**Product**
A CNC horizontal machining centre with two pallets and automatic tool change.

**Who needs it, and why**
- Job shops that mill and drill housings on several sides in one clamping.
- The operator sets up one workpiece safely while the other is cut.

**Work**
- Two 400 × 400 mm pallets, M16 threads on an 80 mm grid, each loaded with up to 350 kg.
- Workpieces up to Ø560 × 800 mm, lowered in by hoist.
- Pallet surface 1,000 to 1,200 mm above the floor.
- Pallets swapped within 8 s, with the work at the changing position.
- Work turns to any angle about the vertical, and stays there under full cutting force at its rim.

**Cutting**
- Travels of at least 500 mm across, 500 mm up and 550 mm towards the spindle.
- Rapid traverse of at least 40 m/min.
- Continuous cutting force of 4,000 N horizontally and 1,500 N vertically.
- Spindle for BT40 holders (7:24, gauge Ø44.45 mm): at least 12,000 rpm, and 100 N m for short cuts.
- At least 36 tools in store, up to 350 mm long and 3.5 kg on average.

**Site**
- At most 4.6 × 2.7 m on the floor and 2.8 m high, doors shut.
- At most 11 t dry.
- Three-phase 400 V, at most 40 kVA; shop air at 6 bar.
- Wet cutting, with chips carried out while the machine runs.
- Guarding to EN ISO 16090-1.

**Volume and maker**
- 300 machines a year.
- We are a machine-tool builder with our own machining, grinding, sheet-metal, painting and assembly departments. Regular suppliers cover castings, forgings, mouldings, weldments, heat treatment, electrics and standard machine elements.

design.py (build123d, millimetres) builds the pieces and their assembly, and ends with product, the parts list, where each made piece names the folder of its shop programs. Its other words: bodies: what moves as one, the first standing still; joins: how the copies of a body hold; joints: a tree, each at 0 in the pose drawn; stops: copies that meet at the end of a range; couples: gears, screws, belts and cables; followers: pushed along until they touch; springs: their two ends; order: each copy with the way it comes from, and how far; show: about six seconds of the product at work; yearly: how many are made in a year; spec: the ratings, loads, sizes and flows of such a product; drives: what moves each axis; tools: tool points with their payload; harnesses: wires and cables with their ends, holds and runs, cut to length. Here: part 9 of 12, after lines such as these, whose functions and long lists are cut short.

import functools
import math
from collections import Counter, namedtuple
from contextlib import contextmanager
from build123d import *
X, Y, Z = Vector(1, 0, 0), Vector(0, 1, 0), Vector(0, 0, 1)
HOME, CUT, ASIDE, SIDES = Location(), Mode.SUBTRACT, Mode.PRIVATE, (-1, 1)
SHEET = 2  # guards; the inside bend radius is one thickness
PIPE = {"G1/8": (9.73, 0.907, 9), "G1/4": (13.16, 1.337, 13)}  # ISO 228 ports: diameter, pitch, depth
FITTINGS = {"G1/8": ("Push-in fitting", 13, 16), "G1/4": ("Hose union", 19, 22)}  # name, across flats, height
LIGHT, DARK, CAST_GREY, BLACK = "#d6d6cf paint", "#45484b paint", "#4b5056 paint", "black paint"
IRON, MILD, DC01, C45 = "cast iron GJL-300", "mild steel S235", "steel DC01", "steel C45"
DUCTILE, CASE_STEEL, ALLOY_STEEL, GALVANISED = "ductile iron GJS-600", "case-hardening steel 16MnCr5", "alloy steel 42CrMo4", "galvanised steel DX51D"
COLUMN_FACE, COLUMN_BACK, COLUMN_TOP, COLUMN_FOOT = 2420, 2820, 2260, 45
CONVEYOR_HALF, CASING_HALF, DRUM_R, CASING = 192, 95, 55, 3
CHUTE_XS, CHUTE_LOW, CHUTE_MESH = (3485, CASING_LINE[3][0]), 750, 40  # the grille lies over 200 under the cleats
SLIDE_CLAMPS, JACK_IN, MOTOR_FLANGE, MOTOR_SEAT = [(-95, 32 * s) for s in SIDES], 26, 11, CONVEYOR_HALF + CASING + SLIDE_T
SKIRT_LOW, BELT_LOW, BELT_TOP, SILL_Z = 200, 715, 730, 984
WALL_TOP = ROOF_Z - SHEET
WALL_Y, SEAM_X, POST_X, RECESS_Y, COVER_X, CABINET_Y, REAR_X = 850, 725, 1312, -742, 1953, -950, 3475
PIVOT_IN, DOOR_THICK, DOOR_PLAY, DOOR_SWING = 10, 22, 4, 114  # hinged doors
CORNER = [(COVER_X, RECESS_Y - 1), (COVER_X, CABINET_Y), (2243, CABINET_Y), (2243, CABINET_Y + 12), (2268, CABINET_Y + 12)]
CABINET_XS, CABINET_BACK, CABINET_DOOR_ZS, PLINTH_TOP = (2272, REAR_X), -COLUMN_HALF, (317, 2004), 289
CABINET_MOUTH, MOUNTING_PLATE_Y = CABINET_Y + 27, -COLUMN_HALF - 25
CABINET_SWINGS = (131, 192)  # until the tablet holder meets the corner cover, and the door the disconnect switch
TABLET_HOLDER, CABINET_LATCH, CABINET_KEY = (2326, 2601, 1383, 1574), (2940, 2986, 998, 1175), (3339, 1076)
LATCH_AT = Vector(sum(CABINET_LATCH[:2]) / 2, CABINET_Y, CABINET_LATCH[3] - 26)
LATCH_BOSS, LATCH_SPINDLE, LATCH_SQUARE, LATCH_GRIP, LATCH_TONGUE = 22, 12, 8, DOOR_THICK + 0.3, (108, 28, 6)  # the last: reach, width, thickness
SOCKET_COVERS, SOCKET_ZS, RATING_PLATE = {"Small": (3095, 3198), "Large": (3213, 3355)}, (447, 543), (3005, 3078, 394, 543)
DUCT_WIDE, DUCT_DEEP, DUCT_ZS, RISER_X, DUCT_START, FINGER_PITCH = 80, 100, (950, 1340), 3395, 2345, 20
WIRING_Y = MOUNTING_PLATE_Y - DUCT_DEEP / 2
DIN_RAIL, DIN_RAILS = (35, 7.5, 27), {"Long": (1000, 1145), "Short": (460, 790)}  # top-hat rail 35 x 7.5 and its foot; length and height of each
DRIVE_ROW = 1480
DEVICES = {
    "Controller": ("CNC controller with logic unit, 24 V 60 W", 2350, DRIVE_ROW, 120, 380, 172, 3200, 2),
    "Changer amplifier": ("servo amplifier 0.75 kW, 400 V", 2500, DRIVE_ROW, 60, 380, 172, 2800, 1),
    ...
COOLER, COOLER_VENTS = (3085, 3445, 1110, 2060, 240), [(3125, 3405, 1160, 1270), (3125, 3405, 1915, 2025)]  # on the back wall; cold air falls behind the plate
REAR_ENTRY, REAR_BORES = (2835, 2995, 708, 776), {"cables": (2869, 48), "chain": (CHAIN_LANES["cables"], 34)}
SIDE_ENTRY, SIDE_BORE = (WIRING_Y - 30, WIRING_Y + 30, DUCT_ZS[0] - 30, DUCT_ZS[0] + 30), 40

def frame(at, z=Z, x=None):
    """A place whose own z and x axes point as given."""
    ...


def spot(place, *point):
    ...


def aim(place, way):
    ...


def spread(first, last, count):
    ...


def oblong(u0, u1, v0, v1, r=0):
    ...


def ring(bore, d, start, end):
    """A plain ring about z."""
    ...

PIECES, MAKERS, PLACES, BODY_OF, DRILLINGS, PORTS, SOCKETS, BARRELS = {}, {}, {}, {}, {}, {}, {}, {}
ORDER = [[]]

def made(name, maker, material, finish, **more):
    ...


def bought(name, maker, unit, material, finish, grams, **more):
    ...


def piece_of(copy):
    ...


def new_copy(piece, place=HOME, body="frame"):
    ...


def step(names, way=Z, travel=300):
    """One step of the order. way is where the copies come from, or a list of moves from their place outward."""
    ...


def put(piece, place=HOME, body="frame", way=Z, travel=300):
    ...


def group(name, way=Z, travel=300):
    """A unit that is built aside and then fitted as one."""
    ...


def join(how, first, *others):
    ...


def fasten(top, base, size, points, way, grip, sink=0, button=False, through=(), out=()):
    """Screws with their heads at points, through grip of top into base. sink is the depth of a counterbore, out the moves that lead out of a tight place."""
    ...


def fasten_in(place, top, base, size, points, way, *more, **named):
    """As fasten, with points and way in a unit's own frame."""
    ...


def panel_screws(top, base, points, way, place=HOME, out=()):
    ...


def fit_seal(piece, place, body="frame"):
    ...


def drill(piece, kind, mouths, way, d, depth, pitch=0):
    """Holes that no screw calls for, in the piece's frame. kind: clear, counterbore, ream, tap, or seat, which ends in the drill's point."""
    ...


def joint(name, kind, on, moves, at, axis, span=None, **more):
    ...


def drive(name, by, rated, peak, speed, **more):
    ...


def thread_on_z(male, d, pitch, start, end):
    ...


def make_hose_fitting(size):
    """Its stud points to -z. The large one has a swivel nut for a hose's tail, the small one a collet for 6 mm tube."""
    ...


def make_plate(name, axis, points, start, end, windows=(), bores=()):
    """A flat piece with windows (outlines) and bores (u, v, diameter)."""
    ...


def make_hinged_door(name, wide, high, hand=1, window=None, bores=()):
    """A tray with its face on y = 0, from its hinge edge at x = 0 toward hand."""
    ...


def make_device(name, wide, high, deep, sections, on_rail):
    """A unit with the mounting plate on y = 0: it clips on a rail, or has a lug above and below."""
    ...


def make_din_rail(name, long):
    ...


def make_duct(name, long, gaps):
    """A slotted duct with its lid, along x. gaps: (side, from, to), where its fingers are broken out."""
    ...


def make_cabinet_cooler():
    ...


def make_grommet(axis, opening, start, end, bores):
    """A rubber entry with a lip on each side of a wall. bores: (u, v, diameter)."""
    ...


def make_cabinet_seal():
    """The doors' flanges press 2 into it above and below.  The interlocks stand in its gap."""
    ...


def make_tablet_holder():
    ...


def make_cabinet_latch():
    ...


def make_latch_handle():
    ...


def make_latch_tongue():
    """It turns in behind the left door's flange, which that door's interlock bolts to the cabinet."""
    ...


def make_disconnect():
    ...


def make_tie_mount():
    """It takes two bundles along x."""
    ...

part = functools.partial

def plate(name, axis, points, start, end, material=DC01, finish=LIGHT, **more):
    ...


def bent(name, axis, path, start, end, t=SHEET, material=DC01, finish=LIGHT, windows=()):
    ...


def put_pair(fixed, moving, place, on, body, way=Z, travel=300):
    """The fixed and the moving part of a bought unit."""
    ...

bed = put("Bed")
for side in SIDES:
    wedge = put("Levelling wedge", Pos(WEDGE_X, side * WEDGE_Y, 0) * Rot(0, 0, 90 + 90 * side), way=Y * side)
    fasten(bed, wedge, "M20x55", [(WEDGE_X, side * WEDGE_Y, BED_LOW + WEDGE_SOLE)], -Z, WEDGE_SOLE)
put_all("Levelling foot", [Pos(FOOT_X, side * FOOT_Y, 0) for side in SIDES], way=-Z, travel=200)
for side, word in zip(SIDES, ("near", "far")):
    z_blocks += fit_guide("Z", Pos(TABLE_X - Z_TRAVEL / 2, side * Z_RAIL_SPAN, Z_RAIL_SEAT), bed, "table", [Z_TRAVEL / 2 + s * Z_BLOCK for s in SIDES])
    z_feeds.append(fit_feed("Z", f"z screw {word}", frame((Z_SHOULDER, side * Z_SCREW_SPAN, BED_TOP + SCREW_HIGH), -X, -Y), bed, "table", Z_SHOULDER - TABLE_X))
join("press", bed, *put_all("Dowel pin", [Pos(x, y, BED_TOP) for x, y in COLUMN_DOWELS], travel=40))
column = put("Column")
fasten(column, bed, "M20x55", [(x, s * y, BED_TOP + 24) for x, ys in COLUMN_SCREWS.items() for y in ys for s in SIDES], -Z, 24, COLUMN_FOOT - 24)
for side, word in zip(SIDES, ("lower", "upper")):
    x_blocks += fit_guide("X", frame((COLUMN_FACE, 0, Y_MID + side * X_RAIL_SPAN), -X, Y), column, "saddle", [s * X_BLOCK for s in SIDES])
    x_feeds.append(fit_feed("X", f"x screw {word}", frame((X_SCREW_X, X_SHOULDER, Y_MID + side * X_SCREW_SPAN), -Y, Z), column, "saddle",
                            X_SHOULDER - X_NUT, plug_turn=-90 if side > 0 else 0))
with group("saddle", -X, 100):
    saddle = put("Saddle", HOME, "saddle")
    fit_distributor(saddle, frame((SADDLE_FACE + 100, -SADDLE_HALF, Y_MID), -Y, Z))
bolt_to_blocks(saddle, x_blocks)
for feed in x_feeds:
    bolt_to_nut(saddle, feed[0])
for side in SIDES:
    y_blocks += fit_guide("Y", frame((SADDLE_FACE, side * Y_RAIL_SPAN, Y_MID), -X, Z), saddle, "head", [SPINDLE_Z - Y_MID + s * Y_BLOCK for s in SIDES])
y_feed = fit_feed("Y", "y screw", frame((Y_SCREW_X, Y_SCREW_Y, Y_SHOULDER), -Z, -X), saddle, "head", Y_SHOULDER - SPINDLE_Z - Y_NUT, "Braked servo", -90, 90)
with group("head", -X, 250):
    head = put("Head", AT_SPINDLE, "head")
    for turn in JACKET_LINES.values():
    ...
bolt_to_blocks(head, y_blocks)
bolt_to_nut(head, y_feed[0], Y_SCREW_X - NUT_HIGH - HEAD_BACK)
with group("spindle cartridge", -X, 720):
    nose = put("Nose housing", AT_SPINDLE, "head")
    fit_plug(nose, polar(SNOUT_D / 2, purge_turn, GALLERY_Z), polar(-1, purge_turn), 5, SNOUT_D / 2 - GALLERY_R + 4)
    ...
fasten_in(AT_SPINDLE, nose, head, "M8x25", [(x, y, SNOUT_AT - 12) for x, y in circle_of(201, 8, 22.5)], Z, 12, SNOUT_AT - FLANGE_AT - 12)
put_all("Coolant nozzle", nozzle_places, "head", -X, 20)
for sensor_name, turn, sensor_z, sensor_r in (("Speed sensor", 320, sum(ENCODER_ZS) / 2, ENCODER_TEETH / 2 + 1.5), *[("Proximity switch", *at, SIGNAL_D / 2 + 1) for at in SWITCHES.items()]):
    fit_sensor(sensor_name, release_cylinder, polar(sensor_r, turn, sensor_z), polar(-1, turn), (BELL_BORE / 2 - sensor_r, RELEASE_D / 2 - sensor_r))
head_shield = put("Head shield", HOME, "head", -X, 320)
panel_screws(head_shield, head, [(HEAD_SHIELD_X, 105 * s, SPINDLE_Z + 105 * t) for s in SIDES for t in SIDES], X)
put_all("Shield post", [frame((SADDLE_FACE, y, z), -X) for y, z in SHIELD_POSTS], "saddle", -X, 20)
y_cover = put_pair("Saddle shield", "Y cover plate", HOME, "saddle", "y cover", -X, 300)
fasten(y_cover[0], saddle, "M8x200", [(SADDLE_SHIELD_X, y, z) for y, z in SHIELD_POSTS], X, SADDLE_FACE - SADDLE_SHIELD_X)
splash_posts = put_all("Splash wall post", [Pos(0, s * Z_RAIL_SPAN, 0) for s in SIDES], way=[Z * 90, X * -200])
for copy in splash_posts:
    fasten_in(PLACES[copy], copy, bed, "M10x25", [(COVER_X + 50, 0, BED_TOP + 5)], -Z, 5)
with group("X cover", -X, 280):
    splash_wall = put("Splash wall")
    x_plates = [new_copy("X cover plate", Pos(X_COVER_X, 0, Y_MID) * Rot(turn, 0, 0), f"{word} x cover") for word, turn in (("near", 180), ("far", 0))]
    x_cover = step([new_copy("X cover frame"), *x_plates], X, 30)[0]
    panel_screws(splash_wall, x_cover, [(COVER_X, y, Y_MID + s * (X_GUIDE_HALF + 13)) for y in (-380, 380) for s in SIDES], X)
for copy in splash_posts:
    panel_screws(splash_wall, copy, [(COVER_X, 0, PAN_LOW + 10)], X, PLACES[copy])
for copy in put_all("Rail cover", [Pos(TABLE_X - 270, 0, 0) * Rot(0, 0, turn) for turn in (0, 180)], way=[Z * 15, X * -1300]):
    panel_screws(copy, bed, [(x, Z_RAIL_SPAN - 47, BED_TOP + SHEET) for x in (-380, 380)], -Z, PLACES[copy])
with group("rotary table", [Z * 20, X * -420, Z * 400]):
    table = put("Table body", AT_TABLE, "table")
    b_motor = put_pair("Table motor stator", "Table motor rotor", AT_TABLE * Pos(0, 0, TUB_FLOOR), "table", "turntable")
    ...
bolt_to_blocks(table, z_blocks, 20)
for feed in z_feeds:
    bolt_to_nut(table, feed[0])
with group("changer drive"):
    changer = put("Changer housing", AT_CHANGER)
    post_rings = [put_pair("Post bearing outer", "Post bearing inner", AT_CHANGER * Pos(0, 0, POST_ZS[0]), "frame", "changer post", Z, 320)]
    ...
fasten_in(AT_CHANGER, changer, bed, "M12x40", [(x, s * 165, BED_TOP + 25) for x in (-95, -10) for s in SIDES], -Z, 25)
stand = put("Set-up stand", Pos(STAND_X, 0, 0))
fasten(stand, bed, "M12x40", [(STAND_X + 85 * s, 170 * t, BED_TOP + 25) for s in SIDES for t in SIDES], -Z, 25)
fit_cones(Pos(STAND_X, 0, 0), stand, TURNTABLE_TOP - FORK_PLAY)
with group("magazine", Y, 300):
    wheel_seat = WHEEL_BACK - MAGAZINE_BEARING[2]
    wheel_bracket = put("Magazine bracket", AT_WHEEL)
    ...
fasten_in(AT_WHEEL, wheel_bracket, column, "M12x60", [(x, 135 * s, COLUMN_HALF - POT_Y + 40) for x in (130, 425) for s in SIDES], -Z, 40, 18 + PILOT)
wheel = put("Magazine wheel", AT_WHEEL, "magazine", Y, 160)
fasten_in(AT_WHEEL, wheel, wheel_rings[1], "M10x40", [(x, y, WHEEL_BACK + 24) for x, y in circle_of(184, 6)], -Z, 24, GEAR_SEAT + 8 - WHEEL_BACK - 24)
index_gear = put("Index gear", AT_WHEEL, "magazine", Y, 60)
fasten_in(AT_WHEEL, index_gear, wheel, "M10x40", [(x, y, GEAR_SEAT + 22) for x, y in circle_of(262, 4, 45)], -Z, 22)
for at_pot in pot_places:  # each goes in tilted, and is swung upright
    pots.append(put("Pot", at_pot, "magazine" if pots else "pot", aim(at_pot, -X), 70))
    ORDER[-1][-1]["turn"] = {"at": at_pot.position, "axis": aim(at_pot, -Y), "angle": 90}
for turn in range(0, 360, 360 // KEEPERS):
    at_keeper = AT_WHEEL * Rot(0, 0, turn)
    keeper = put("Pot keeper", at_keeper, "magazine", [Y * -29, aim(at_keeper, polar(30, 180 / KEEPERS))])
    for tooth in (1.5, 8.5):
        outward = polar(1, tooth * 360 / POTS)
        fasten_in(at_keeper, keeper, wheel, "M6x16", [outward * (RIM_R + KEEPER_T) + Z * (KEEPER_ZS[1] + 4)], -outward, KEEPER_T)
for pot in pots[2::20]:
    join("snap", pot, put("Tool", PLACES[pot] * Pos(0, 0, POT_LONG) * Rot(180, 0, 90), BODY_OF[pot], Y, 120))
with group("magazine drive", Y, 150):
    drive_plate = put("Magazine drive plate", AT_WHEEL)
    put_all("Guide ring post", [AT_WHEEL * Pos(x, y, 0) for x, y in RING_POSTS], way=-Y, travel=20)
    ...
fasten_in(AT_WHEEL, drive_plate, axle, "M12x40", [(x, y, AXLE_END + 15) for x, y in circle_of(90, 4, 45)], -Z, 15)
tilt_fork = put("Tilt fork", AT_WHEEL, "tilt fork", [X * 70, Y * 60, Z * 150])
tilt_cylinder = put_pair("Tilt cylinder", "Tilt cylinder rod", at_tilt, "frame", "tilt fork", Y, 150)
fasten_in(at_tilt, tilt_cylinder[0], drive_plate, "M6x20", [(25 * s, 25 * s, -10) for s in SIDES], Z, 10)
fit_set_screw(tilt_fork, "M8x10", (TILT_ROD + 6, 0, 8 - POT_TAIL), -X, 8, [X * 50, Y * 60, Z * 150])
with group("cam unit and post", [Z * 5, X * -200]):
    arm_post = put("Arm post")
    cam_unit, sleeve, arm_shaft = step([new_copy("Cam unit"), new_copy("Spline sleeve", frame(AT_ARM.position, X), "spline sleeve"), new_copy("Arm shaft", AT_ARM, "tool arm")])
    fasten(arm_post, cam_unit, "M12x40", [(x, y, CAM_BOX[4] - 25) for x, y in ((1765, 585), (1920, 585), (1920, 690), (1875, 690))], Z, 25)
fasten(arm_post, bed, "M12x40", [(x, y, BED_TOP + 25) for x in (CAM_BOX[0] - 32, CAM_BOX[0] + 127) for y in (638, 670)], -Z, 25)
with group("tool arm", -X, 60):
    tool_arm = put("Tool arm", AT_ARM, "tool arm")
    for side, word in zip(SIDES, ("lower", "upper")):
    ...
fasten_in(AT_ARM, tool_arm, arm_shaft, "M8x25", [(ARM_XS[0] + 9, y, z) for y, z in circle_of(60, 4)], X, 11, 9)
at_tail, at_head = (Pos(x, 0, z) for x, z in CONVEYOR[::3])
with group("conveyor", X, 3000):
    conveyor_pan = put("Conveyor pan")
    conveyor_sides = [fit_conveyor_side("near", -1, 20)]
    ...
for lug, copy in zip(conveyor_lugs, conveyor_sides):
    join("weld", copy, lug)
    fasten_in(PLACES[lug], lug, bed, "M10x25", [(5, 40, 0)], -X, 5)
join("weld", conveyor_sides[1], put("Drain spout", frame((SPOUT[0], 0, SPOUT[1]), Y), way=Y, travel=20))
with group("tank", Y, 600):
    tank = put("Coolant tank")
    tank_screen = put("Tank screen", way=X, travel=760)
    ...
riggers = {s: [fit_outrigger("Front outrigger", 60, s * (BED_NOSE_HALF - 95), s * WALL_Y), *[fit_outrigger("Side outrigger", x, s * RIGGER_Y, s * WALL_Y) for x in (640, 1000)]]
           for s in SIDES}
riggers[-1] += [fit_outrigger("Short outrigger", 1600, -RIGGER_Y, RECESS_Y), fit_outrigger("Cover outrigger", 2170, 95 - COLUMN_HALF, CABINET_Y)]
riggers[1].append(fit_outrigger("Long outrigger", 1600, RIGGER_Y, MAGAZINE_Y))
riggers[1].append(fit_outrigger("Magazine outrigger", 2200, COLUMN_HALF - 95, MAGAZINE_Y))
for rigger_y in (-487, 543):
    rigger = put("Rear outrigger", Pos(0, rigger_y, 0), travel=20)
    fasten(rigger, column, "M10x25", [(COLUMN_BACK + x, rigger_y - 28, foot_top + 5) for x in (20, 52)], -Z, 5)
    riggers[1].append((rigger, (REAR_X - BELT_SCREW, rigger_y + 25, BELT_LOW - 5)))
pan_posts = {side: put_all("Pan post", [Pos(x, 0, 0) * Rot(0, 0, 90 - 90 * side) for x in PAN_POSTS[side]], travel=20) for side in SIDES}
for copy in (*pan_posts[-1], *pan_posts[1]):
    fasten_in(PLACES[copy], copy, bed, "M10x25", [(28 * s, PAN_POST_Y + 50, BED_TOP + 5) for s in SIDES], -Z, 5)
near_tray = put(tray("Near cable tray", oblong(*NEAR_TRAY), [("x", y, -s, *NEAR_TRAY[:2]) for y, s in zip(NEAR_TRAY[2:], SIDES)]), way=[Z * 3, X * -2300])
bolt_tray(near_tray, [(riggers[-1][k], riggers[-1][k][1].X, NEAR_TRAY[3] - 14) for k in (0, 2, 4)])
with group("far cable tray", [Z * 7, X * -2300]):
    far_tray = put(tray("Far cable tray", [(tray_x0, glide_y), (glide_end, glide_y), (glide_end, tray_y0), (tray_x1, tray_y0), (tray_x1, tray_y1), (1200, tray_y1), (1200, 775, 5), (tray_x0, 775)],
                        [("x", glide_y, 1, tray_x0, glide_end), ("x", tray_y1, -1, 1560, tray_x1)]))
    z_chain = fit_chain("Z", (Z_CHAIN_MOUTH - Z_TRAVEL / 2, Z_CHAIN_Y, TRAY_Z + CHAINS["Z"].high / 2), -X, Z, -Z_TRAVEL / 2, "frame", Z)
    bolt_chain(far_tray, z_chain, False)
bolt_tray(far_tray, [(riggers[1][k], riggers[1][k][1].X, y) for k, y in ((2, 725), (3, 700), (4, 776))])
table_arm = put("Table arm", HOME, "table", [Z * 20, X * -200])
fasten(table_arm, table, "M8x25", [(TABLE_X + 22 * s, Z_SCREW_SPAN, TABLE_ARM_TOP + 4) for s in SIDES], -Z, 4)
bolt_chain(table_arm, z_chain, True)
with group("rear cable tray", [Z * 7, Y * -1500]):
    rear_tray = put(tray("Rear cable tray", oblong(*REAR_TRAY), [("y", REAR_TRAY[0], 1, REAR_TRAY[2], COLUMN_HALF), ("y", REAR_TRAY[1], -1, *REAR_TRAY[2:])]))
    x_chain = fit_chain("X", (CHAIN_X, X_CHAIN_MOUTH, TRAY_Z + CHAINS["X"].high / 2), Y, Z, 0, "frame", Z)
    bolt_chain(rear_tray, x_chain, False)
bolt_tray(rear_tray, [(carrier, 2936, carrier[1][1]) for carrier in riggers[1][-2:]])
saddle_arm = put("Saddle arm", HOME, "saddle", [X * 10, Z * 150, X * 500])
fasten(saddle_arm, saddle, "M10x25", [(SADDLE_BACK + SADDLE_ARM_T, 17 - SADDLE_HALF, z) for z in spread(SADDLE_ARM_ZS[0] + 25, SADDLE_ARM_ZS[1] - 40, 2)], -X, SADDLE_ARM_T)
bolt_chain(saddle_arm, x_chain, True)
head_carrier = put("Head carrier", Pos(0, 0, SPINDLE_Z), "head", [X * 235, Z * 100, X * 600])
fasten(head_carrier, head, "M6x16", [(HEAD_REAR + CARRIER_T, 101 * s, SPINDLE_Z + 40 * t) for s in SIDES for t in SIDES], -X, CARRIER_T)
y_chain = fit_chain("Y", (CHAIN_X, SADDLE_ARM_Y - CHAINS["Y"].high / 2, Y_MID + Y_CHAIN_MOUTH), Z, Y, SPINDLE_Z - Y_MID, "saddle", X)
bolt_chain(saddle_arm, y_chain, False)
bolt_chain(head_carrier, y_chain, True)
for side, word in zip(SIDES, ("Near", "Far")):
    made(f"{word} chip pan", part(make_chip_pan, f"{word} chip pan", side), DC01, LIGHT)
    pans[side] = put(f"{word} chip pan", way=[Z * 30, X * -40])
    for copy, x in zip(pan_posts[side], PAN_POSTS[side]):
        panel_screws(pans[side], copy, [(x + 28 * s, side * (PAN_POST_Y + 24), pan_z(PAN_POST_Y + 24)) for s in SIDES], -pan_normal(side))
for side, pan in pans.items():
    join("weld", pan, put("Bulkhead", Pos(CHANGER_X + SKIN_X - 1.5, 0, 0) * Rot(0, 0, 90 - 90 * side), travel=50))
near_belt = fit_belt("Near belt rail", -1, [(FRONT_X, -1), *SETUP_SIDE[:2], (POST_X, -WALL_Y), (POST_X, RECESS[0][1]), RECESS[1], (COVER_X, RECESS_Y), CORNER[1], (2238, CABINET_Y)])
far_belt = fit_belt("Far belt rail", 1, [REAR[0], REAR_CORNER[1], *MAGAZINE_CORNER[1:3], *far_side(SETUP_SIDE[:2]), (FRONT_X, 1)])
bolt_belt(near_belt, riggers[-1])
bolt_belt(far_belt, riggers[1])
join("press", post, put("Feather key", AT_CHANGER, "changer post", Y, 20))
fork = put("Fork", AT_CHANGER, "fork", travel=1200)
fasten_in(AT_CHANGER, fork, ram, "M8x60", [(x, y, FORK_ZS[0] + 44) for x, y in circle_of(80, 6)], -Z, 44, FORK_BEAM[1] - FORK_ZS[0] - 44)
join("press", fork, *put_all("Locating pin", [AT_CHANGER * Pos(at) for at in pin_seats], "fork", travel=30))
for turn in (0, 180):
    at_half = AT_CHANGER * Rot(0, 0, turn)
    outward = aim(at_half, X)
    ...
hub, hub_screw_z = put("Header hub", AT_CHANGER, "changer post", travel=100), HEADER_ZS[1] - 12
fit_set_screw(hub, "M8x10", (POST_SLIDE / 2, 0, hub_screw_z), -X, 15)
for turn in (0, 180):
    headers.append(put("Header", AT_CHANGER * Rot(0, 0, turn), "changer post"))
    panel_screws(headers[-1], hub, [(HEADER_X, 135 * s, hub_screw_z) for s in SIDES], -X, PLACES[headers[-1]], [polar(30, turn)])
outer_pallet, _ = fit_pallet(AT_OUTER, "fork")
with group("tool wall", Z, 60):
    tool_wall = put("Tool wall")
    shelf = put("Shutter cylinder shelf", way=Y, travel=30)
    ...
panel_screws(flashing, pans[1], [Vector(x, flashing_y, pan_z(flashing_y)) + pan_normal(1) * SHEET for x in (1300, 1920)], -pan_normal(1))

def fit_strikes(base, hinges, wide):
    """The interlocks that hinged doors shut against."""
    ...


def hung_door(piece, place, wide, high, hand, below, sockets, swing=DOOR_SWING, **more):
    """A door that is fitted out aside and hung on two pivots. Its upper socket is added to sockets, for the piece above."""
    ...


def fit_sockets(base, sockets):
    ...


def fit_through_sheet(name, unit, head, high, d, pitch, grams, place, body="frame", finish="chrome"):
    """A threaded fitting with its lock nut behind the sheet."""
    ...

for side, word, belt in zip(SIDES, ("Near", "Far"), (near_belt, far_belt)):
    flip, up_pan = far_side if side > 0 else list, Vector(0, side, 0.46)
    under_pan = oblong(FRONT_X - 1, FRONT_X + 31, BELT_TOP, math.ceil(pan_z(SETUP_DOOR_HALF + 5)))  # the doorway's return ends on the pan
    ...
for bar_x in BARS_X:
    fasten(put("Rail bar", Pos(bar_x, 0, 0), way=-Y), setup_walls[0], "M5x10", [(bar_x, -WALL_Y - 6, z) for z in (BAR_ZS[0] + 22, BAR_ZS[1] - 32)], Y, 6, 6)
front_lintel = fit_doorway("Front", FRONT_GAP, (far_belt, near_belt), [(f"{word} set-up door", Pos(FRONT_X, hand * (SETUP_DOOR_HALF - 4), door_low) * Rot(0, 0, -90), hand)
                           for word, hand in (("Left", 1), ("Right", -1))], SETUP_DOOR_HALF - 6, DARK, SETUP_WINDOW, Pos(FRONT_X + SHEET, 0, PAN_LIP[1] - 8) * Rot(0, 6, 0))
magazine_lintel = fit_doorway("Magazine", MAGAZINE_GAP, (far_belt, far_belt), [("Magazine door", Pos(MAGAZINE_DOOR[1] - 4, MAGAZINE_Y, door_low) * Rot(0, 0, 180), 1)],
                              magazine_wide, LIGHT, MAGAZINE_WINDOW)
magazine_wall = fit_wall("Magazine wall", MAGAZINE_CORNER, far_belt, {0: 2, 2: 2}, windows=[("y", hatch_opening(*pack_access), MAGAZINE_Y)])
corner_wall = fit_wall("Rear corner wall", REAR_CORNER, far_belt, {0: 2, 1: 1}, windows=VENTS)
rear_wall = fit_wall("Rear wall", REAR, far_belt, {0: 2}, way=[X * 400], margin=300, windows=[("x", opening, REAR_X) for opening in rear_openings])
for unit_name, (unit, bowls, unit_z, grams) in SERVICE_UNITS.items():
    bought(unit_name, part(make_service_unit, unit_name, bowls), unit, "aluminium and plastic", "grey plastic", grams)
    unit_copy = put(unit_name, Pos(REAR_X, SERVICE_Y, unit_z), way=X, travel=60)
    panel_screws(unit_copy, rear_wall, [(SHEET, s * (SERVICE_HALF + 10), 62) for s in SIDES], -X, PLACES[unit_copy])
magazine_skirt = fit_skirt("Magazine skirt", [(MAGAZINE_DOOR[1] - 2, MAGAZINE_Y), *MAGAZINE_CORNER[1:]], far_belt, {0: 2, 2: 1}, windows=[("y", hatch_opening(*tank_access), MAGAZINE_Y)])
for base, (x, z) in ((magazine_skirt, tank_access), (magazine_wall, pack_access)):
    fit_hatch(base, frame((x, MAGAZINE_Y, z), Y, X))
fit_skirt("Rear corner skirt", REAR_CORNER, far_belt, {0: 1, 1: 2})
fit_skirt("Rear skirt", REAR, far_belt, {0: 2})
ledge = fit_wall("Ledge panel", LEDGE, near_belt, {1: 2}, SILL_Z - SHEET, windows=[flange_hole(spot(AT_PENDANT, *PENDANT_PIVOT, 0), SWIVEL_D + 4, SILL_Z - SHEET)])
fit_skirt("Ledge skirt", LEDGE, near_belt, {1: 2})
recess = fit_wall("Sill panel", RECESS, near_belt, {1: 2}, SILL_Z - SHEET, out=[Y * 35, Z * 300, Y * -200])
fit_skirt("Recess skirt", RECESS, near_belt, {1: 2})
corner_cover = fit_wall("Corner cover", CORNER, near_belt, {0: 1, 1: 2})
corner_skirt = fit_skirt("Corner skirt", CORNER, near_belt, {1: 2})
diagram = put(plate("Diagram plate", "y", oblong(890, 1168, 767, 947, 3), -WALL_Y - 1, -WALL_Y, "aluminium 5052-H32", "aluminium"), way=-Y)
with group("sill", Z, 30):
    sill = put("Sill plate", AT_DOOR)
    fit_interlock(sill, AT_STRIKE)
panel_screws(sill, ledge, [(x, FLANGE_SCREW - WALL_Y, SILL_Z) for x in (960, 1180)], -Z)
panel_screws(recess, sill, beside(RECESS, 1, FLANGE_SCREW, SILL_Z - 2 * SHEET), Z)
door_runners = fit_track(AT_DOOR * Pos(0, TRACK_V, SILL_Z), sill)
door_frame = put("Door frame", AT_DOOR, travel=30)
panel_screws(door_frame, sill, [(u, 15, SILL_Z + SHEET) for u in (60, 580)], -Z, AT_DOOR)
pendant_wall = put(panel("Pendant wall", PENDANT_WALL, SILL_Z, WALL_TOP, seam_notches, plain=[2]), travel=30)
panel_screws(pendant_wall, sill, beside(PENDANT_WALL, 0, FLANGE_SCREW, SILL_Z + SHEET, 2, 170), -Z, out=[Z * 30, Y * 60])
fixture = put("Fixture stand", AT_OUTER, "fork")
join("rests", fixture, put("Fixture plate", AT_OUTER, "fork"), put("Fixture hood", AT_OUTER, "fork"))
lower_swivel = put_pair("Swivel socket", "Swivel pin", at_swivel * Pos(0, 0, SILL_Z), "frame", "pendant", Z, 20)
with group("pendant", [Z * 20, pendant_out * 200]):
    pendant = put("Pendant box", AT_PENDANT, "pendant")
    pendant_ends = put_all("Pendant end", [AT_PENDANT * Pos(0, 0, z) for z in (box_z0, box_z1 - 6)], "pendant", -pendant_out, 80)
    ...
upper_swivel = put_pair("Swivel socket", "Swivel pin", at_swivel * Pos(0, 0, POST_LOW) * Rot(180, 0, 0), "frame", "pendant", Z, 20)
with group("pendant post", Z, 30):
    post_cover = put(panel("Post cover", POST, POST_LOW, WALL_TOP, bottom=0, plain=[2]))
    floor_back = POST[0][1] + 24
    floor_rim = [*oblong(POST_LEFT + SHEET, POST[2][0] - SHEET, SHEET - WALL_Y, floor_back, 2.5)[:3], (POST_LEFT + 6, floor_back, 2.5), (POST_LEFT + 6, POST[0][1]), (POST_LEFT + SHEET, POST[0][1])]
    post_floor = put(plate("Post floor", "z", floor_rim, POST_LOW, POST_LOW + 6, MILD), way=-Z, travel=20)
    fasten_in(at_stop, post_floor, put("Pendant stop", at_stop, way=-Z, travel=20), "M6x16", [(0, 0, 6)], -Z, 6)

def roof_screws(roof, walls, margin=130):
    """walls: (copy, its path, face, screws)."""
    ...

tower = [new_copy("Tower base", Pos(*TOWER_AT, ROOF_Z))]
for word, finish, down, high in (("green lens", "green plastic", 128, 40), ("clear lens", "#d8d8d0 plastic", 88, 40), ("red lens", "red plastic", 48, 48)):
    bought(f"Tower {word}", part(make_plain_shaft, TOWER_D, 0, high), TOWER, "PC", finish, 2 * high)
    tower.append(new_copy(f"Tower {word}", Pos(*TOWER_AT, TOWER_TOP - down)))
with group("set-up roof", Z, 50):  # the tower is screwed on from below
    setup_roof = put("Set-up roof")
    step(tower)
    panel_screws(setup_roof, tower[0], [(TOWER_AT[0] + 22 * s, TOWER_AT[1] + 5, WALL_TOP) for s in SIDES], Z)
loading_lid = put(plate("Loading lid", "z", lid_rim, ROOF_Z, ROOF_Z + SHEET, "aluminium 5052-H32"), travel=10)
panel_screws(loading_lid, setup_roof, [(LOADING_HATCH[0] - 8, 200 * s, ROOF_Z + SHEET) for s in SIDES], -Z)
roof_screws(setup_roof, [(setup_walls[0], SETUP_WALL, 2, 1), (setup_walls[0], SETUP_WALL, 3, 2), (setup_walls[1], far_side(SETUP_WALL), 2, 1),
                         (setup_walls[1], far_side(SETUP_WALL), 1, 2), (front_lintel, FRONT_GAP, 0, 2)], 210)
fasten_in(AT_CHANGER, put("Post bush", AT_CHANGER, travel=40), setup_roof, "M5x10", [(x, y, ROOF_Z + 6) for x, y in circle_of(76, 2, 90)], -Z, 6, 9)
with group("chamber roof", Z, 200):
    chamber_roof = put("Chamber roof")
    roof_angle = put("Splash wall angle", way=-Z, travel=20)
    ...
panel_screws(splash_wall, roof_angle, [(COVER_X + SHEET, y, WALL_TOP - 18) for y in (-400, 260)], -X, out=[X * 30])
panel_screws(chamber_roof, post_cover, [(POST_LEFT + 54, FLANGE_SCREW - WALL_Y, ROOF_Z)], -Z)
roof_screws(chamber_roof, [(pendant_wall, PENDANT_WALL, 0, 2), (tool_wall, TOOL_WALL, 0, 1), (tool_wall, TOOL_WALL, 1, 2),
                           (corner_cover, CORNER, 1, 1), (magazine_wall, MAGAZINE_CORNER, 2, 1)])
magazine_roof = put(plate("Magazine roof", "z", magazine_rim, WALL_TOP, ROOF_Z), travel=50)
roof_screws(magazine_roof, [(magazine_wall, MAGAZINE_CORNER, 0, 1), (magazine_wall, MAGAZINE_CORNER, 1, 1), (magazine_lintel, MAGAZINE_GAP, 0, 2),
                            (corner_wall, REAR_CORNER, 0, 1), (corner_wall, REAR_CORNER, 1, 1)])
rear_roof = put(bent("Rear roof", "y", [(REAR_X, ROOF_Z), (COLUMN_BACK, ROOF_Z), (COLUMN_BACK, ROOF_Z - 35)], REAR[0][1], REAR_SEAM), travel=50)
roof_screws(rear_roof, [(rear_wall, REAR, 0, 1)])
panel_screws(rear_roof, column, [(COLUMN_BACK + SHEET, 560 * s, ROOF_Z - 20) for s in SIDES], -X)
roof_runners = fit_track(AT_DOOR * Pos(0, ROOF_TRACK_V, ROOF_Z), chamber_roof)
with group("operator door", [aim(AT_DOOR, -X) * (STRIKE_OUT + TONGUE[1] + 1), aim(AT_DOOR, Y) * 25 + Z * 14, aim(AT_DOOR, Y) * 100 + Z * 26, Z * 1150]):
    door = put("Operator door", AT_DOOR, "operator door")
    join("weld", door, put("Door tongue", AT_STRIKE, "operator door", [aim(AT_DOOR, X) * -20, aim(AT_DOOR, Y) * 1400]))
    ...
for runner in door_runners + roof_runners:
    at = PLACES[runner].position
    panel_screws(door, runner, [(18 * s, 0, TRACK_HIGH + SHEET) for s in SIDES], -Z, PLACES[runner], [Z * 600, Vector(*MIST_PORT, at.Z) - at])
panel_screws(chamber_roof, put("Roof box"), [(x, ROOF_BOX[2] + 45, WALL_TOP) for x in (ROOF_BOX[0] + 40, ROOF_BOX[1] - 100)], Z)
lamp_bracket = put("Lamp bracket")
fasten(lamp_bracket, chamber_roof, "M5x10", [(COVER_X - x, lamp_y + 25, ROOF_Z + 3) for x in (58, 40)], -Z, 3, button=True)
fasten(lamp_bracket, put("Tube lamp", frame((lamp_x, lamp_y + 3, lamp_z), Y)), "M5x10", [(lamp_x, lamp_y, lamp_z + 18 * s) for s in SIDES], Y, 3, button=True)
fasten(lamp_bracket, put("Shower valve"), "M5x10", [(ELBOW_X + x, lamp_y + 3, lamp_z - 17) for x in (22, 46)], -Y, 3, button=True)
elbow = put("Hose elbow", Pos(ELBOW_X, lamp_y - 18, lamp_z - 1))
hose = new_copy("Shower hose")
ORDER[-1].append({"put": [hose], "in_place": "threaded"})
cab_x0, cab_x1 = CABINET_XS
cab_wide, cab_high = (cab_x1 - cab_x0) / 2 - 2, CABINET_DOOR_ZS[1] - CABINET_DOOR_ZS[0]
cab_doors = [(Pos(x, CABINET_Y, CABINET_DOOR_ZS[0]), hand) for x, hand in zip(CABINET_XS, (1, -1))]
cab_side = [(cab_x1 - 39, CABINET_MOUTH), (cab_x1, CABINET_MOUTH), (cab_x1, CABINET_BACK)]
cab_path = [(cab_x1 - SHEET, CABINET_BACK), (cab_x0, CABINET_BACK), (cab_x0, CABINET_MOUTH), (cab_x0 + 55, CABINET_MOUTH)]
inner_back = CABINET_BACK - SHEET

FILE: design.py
bent("Mounting plate", "z", [(cab_x0 + 60, inner_back), (cab_x0 + 60, MOUNTING_PLATE_Y), (cab_x1 - 30, MOUNTING_PLATE_Y), (cab_x1 - 30, inner_back)], 430, 1900, 3,
     GALVANISED, "zinc steel", [("y", oblong(REAR_ENTRY[0] - 5, REAR_ENTRY[1] + 5, REAR_ENTRY[2] - 8, 850, 10), MOUNTING_PLATE_Y)])
entry_z = sum(REAR_ENTRY[2:]) / 2
bought("Cabinet cooler", make_cabinet_cooler, "cabinet cooling unit with compressor, cools 2 kW at 35 C, 230 V 950 W", "steel and aluminium", LIGHT, 42000)
bought("Rear cable entry", part(make_grommet, "y", REAR_ENTRY, inner_back, CABINET_BACK, [(x, entry_z, d) for x, d in REAR_BORES.values()]), "split cable grommet 160 x 68", "rubber EPDM",
       "black rubber", 85)
bought("Side cable entry", part(make_grommet, "x", SIDE_ENTRY, cab_x0, cab_x0 + SHEET, [(WIRING_Y, DUCT_ZS[0], SIDE_BORE)]), "split cable grommet 60", "rubber EPDM", "black rubber", 20)
bought("Cabinet seal", make_cabinet_seal, "self-adhesive door seal, 14 x 7 across and 12 x 35 upright, 5600 long", "foam", "black rubber", 220)
bought("Door edge seal", part(make_plate, "Door edge seal", "z", oblong(cab_wide, cab_wide + 6, 6, DOOR_THICK), 4, cab_high - 4), "self-adhesive door seal 16 x 6, 1680 long, with a slip skin",
       "foam", "black rubber", 22)
strip_y = CORNER[-1][1] + SHEET
bent("Cover strip", "z", [(CORNER[2][0] + 3, strip_y), (cab_x0 - 3, strip_y), (cab_x0 - 3, CABINET_MOUTH + 40)], SKIRT_LOW + 4, WALL_TOP - 4)
plate("Cover strip packer", "x", oblong(CABINET_MOUTH + 6, CABINET_MOUTH + 50, SKIRT_LOW + 4, WALL_TOP - 4), cab_x0 - 3, cab_x0)
made("Cabinet foot boss", part(ring, 36, 60, SKIRT_LOW - 60, SKIRT_LOW), MILD, LIGHT, threads=[thread_on_z(False, 36, 2, SKIRT_LOW - 60, SKIRT_LOW)])
at_cabinet_foot = Pos(3320, CABINET_BACK - 40, 0)
with group("cabinet", [X * 26, Y * -100]):
    cabinet, mounting_plate, cabinet_side = put("Cabinet shell"), put("Mounting plate", way=-Y, travel=320), put("Cabinet side", way=X, travel=60)
    cabinet_floor = put("Cabinet floor", way=-Z, travel=20)
    with group("cabinet threshold", -Y, 70):
        threshold = put("Cabinet threshold")
        fit_strikes(threshold, cab_doors, cab_wide)
    packer = put("Cover strip packer", way=-X, travel=20)
    join("weld", cabinet, cabinet_side, cabinet_floor, mounting_plate, packer)
    join("weld", cabinet_side, cabinet_floor)
    join("weld", put("Cabinet plinth", way=-Y, travel=50), cabinet_floor, threshold)
    cover_strip = put("Cover strip", way=-X, travel=20)
    join("weld", packer, cover_strip)
    join("weld", cabinet_floor, put("Cabinet foot boss", at_cabinet_foot, way=-Z, travel=20))
    put("Levelling foot", at_cabinet_foot, way=-Z, travel=80)
    din_rails = {}
    for word, (rail_long, rail_z) in DIN_RAILS.items():
        bought(f"{word} DIN rail", part(make_din_rail, f"{word} DIN rail", rail_long), f"top-hat rail 35 x 7.5 x {rail_long}", "steel", "zinc steel", round(0.35 * rail_long))
        din_rails[word] = put(f"{word} DIN rail", Pos(DUCT_START, MOUNTING_PLATE_Y, rail_z), way=-Y, travel=320)
        fasten_in(PLACES[din_rails[word]], din_rails[word], mounting_plate, "M5x10", [(x, -1, 0) for x in spread(60, rail_long - 60, 2 + rail_long // 600)], Y, 1, button=True)
    duct_long, riser_long = RISER_X - DUCT_WIDE // 2 - DUCT_START, DUCT_ZS[1] - DUCT_ZS[0] + DUCT_WIDE
    ducts, duct_gaps = [], {"Lower duct": [], "Upper duct": [], "Riser duct": [(1, 0, 1.5 * DUCT_WIDE - 6), (1, riser_long - 1.5 * DUCT_WIDE - 4, riser_long)]}
    for duct_name, long, at_duct in (*[(f"{word} duct", duct_long, Pos(DUCT_START, MOUNTING_PLATE_Y, z)) for word, z in zip(("Lower", "Upper"), DUCT_ZS)],
                                     ("Riser duct", riser_long, Pos(RISER_X, MOUNTING_PLATE_Y, DUCT_ZS[0] - DUCT_WIDE / 2) * Rot(0, -90, 0))):
        bought(duct_name, part(make_duct, duct_name, long, duct_gaps[duct_name]), f"slotted wiring duct 80 x 100 x {long} with lid, {duct_name.split()[0].lower()}", "PVC", "grey plastic",
               round(0.8 * long))
        ducts.append(put(duct_name, at_duct, way=-Y, travel=320))
        panel_screws(ducts[-1], mounting_plate, [(x, -SHEET, 0) for x in (0.2 * long, 0.8 * long)], Y, at_duct, [Y * -DUCT_DEEP])
    cooler = put("Cabinet cooler", way=Y, travel=30)
    fasten(cabinet, cooler, "M6x16", [(x, inner_back, z) for x in (COOLER[0] + 18, COOLER[1] - 18) for z in (COOLER_VENTS[1][2], COOLER[3] - 18)], Y, SHEET)
    for entry_name in ("Rear cable entry", "Side cable entry"):
        fit_seal(entry_name, HOME)
    join("glue", cabinet, put("Cabinet seal", way=-Y, travel=40))
fasten(cabinet, column, "M10x25", [(x, inner_back, 1960) for x in (COLUMN_FACE + 100, COLUMN_BACK - 50)], Y, SHEET)
fasten(cabinet, bed, "M10x25", [(x, inner_back, 400) for x in (2350, 2872)], Y, SHEET)
earth_screw = Vector(2420, inner_back, 400)
fasten(cabinet, bed, "M6x16", [earth_screw], Y, SHEET)
for device_name, (unit, device_x, device_z, *device_size, grams, sections) in DEVICES.items():
    on_rail = device_z in DIN_RAILS
    bought(device_name, part(make_device, device_name, *device_size, sections, on_rail), unit, "plastic, copper and aluminium", "#d9b918 plastic" if device_z == DRIVE_ROW else "grey plastic", grams)
    device = put(device_name, Pos(device_x, MOUNTING_PLATE_Y, DIN_RAILS[device_z][1] - device_size[1] / 2 if on_rail else device_z), way=-Y, travel=320)
    if on_rail:
        join("snap", din_rails[device_z], device)
    else:
        panel_screws(device, mounting_plate, [(device_size[0] / 2, -SHEET, z) for z in (-10, device_size[1] + 10)], Y, PLACES[device])
panel_screws(corner_cover, cover_strip, [(2255, CORNER[-1][1], z) for z in spread(746, 2080, 3)], Y)
panel_screws(corner_skirt, cover_strip, [(2255, CORNER[-1][1], z) for z in (216, 700)], Y)
bought("Disconnect switch", make_disconnect, "fused disconnect switch 3 pole 100 A, 600 V, in a steel box", "steel", "#8d9598 paint", 11000)
fasten(cabinet_side, put("Disconnect switch", way=X), "M10x25", [(REAR_X - SHEET, -790, z) for z in (1600, 1980)], X, SHEET, out=[X * -30])

for word, (_, hand) in zip(("Left", "Right"), cab_doors):
    door_bores = [(x - cab_x1, z - CABINET_DOOR_ZS[0], d) for x, z, d in ((*CABINET_KEY, 22), (LATCH_AT.X, LATCH_AT.Z, LATCH_BOSS + 0.5))] * (hand < 0)
    made(f"{word} cabinet door", part(make_hinged_door, f"{word} cabinet door", cab_wide, cab_high, hand, bores=door_bores), DC01, LIGHT)
made("Tablet holder", make_tablet_holder, "ABS", "black plastic")
LATCH = "quarter-turn lever handle 46 x 177 with lock and detent, square drive 8"
bought("Cabinet latch", make_cabinet_latch, LATCH, "zinc", BLACK, 300)
bought("Latch handle", make_latch_handle, LATCH, "zinc", BLACK, 140)
made("Latch tongue", make_latch_tongue, MILD, "zinc steel")
holder_x, holder_z, cabinet_sockets = sum(TABLET_HOLDER[:2]) / 2, sum(TABLET_HOLDER[2:]) / 2, []
with hung_door("Right cabinet door", cab_doors[1][0], cab_wide, cab_high, -1, threshold, cabinet_sockets, CABINET_SWINGS[1], after={"cabinet latch": 90}) as right_leaf:
    latch = put_pair("Cabinet latch", "Latch handle", HOME, BODY_OF[right_leaf], "cabinet latch", -Y, 40)
    latch_screws = [Vector(LATCH_AT.X, CABINET_Y + SHEET, z) for z in (1020, 1120)]
    panel_screws(right_leaf, latch[0], latch_screws, -Y)
    fasten(put("Latch tongue", HOME, "cabinet latch", Y, 10), latch[1], "M6x16", [LATCH_AT + Y * (LATCH_GRIP + LATCH_TONGUE[2])], -Y, 0.5)
    joint("cabinet latch", "hinge", BODY_OF[right_leaf], "cabinet latch", LATCH_AT, -Y, [0, 90], holds_by=latch)
    fit_through_sheet("Cabinet key switch", "key switch 22 for the door interlock", 30, 18, 22, 1, 60, frame((CABINET_KEY[0], CABINET_Y, CABINET_KEY[1]), -Y), BODY_OF[right_leaf])
    for word, (cover_x0, cover_x1) in SOCKET_COVERS.items():
        cover = put(plate(f"{word} socket cover", "y", oblong(cover_x0, cover_x1, *SOCKET_ZS, 16), CABINET_Y - 12, CABINET_Y, "ABS", "#2c2e30 plastic"), HOME, BODY_OF[right_leaf], -Y)
        fasten(cover, right_leaf, "M5x10", [(x, CABINET_Y - 6, sum(SOCKET_ZS) / 2) for x in (cover_x0 + 9, cover_x1 - 9)], Y, 6, 6)
    join("glue", right_leaf, put(plate("Rating plate", "y", oblong(*RATING_PLATE, 2), CABINET_Y - 1, CABINET_Y, "aluminium 5052-H32", "aluminium"), HOME, BODY_OF[right_leaf], -Y))
with hung_door("Left cabinet door", cab_doors[0][0], cab_wide, cab_high, 1, threshold, cabinet_sockets, CABINET_SWINGS[0]) as leaf:
    join("glue", leaf, put("Door edge seal", cab_doors[0][0], BODY_OF[leaf], X, 20))
    holder_screws = [(holder_x + 37.5 * s, CABINET_Y - 5, holder_z + 37.5 * t) for s in SIDES for t in SIDES]  # VESA 75
    fasten(put("Tablet holder", HOME, BODY_OF[leaf], -Y), leaf, "M5x10", holder_screws, Y, 5, button=True)
with group("cabinet top", Z, 120):
    cabinet_header, cabinet_top = put("Cabinet header"), put("Cabinet top", travel=20)
    fit_through_sheet("Supply gland", "conduit gland M25 x 1.5", 42, 26, 25, 1.5, 120, frame((cab_x1 - 25, CABINET_Y, 2059), -Y))
fit_sockets(cabinet_header, cabinet_sockets)
join("weld", cabinet_top, cabinet_header)
roof_screws(cabinet_top, [(cabinet, cab_path, 1, 2), (cabinet_side, cab_side, 1, 2)], 60)

# ======== Conveyor drive, fitted after the rear wall

at_conveyor_motor = at_head * Pos(0, MOTOR_SEAT, 0)
at_hub = frame(at_conveyor_motor.position, Y, -X)
join("press", drums[1], put("Motor key", at_hub, "conveyor", Z, 10))
conveyor_motor = step([new_copy("Conveyor motor", at_conveyor_motor), new_copy("Conveyor motor hub", at_hub, "conveyor")], Y, 120)
fasten_in(at_conveyor_motor, conveyor_motor[0], take_ups[1], "M6x16", [(57 * s, MOTOR_FLANGE, 52 * t) for s in SIDES for t in SIDES], -Y, MOTOR_FLANGE)
grille = put("Chute grille", way=-Z, travel=50)
for side, copy in zip(SIDES, conveyor_sides):
    panel_screws(grille, copy, [(sum(CHUTE_XS) / 2, side * (CONVEYOR_HALF + CASING + SHEET), CHUTE_LOW + 22)], Y * -side)
drive("conveyor", conveyor_motor, 120, 180, 48)

# ======== Harnesses: cables, hoses and their ways

Lead = namedtuple("Lead", "kind d cores", defaults=[()])  # a core: net, pin at the load, colour, amps
Stop = namedtuple("Stop", "name at way face", defaults=[None])  # an end, a breakout, or a tie on a face
HARNESSES, COMMON_NETS = [], ("PE", "N", "+24V", "0V")
STAND_OFFS = {"M23": 64, "M17": 52, "M12": 40, "RJ45": 22, "ring": 11, "pluggable": 10, "ferrule": 5, "JST": 3, "screw": 2, "solder": 1, "weld": 1, "lead": 0, "fitting": 0}
ANGLED = {"M23": (38.4, 14), "M17": (31.2, 10.5), "M12": (24, 7.5)}  # along the socket, and then along the cable
EARTH = "green-yellow"


def net_of(name, net):
    return net if net in COMMON_NETS else f"{name} {net}".strip()


def phases(amps):
    return [("U", 1, "brown", amps), ("V", 2, "black", amps), ("W", 3, "grey", amps), ("PE", 4, EARTH, 0)]


def signals(*nets, amps=0.05, first=1):
    colours = ("brown", "white", "blue", "black", "grey", "pink", "violet", "orange", "red")
    return [(net, pin, colours[(pin - 1) % len(colours)], amps) for pin, net in enumerate(nets, first) if net]


SPINDLE_POWER, SERVO_POWER = Lead("4x10 screened chain cable", 17.1, phases(32)), Lead("4x2.5 screened chain cable", 10.1, phases(8))
STATOR_LEADS = Lead("10 mm2 PTFE", 5.2, SPINDLE_POWER.cores)
BRAKE_CORES = signals("brake+", "brake-", amps=1, first=5)
BRAKED_POWER, INDEX_POWER = Lead("6x2.5 screened chain cable", 12, phases(8) + BRAKE_CORES), Lead("6x1 screened cable", 8.8, phases(2) + BRAKE_CORES)
ENCODER = Lead("8x0.25 screened chain cable", 6.8, signals("5V", "GND", "A+", "A-", "B+", "B-", "data+", "data-", amps=0.1))
MOTOR_POWER, MAINS_LEAD = Lead("4x1.5 cable", 8, phases(3.5)), Lead("3x1 cable", 6.3, [("L", 1, "brown", 0.7), ("N", 2, "blue", 0.7), ("PE", 3, EARTH, 0)])
COOLER_LEAD = MAINS_LEAD._replace(cores=[(*core[:3], 4.5 * bool(core[3])) for core in MAINS_LEAD.cores])
SWITCH, TWO_SWITCHES = Lead("3x0.34 chain cable", 4.7, signals("+24V", "", "0V", "signal")), Lead("4x0.34 cable", 5.2, signals("+24V", "in", "0V", "out"))
STOP_LOOP = Lead("4x0.5 cable", 5.7, signals("11", "12", "21", "22"))
INTERLOCK = Lead("6x0.5 cable", 6.7, STOP_LOOP.cores + signals("unlock", "0V", amps=0.3, first=5))
DC_LEAD, DATA_LINK = Lead("2x0.75 flex cable", 5.6, signals("on", "0V", amps=1.3)), Lead("Cat6 flex cable", 5.5)
COOLANT, COOLING_OIL, OIL_TUBE = Lead("PU hose 12x8", 12), Lead("PU hose 10x7", 10), Lead("nylon hose 4x2.5", 4)
HYDRAULIC, AIR = Lead("hydraulic hose DN6, 100 bar", 11), Lead("PU hose 6x4", 6)
bought("Tie mount", make_tie_mount, "screw-in mount for two cable ties, stud M6", "steel", "zinc steel", 32, threads=[thread_on_z(True, 6, 1, 0, -8)])
for pipe_size, unit, grams in (("G1/8", "push-in fitting G1/8 for 6 mm tube, sealed", 12), ("G1/4", "straight stud union G1/4 with swivel nut, sealed, 250 bar", 45)):
    bought(FITTINGS[pipe_size][0], part(make_hose_fitting, pipe_size), unit, "brass", "nickel", grams, threads=[thread_on_z(True, *PIPE[pipe_size][:2], 0, 2 - PIPE[pipe_size][2])])


def step_of(copy):
    """The step that brings a copy, or the unit that it is part of, to the machine."""
    def brings(entry):
        return copy in entry.get("put", ()) or any(map(brings, entry.get("steps", ())))

    return next(ORDER[0][k + ("group" in entry)] for k, entry in enumerate(ORDER[0]) if brings(entry))


def as_fitted(copy):
    """For an end or a tie that is made while its unit still stands open."""
    return {"after": step_of(copy)["put"][0]} if BODY_OF[copy] == "table" or BODY_OF[copy] == "head" and copy != head_carrier else {}


def screw_in(piece, carrier, place):
    """It is screwed in as soon as its carrier is on the machine."""
    copy = put(piece, place, BODY_OF[carrier], aim(place, Z), 14)
    ORDER[0].insert(ORDER[0].index(step_of(carrier)) + 1, ORDER[0].pop())
    return copy


def fit_mount(carrier, at, face, along):
    back = PLACES[carrier].inverse()
    drill(piece_of(carrier), "tap", [spot(back, *at)], aim(back, -face), 6, 10)
    return screw_in("Tie mount", carrier, frame(at, face, along))


def bundle(sizes):
    return max(sum(sorted(sizes)[-2:]), 1.2 * math.hypot(*sizes)) if len(sizes) > 1 else sizes[0]


def bends(corners, radius):
    """The angle and radius at each inner corner: as wide as its two legs allow, up to radius."""
    legs = [b - a for a, b in zip(corners, corners[1:])]
    angles = [math.radians(a.get_angle(b)) for a, b in zip(legs, legs[1:])]
    takes = [0, *[math.tan(angle / 2) for angle in angles], 0]
    widest = [leg.length / max(a + b, 1e-9) for leg, a, b in zip(legs, takes, takes[1:])]
    return [(angle, min(radius, a, b)) for angle, a, b in zip(angles, widest, widest[1:])]


def laid(corners, ways, radius):
    """Points and length of a line round corners that leaves both its ends along ways."""
    def leads(end, way, toward):
        return [[]] if way.get_angle(toward - end) < 12 else [[end + way * (toward - end).length * share] for share in (0.1, 0.2, 0.3, 0.4, 0.55, 0.7)]

    choices = [[corners[0], *first, *corners[1:-1], *last, corners[-1]] for first in leads(corners[0], ways[0], corners[1]) for last in leads(corners[-1], ways[1], corners[-2])]
    corners = max(choices, key=lambda path: min([radius, *[r for _, r in bends(path, radius)]]))
    points, length = [], sum((b - a).length for a, b in zip(corners, corners[1:]))
    for before, corner, after, (angle, r) in zip(corners, corners[1:], corners[2:], bends(corners, radius)):
        if angle > 0.05:
            back, ahead, leg = (before - corner).normalized(), (after - corner).normalized(), r * math.tan(angle / 2)
            points += [corner + back * leg, corner + (back + ahead).normalized() * (r / math.cos(angle / 2) - r), corner + ahead * leg]
            length -= 2 * leg - r * angle
    return [point for before, point in zip([corners[0], *points], points) if min((point - before).length, (point - corners[-1]).length) > 2], length
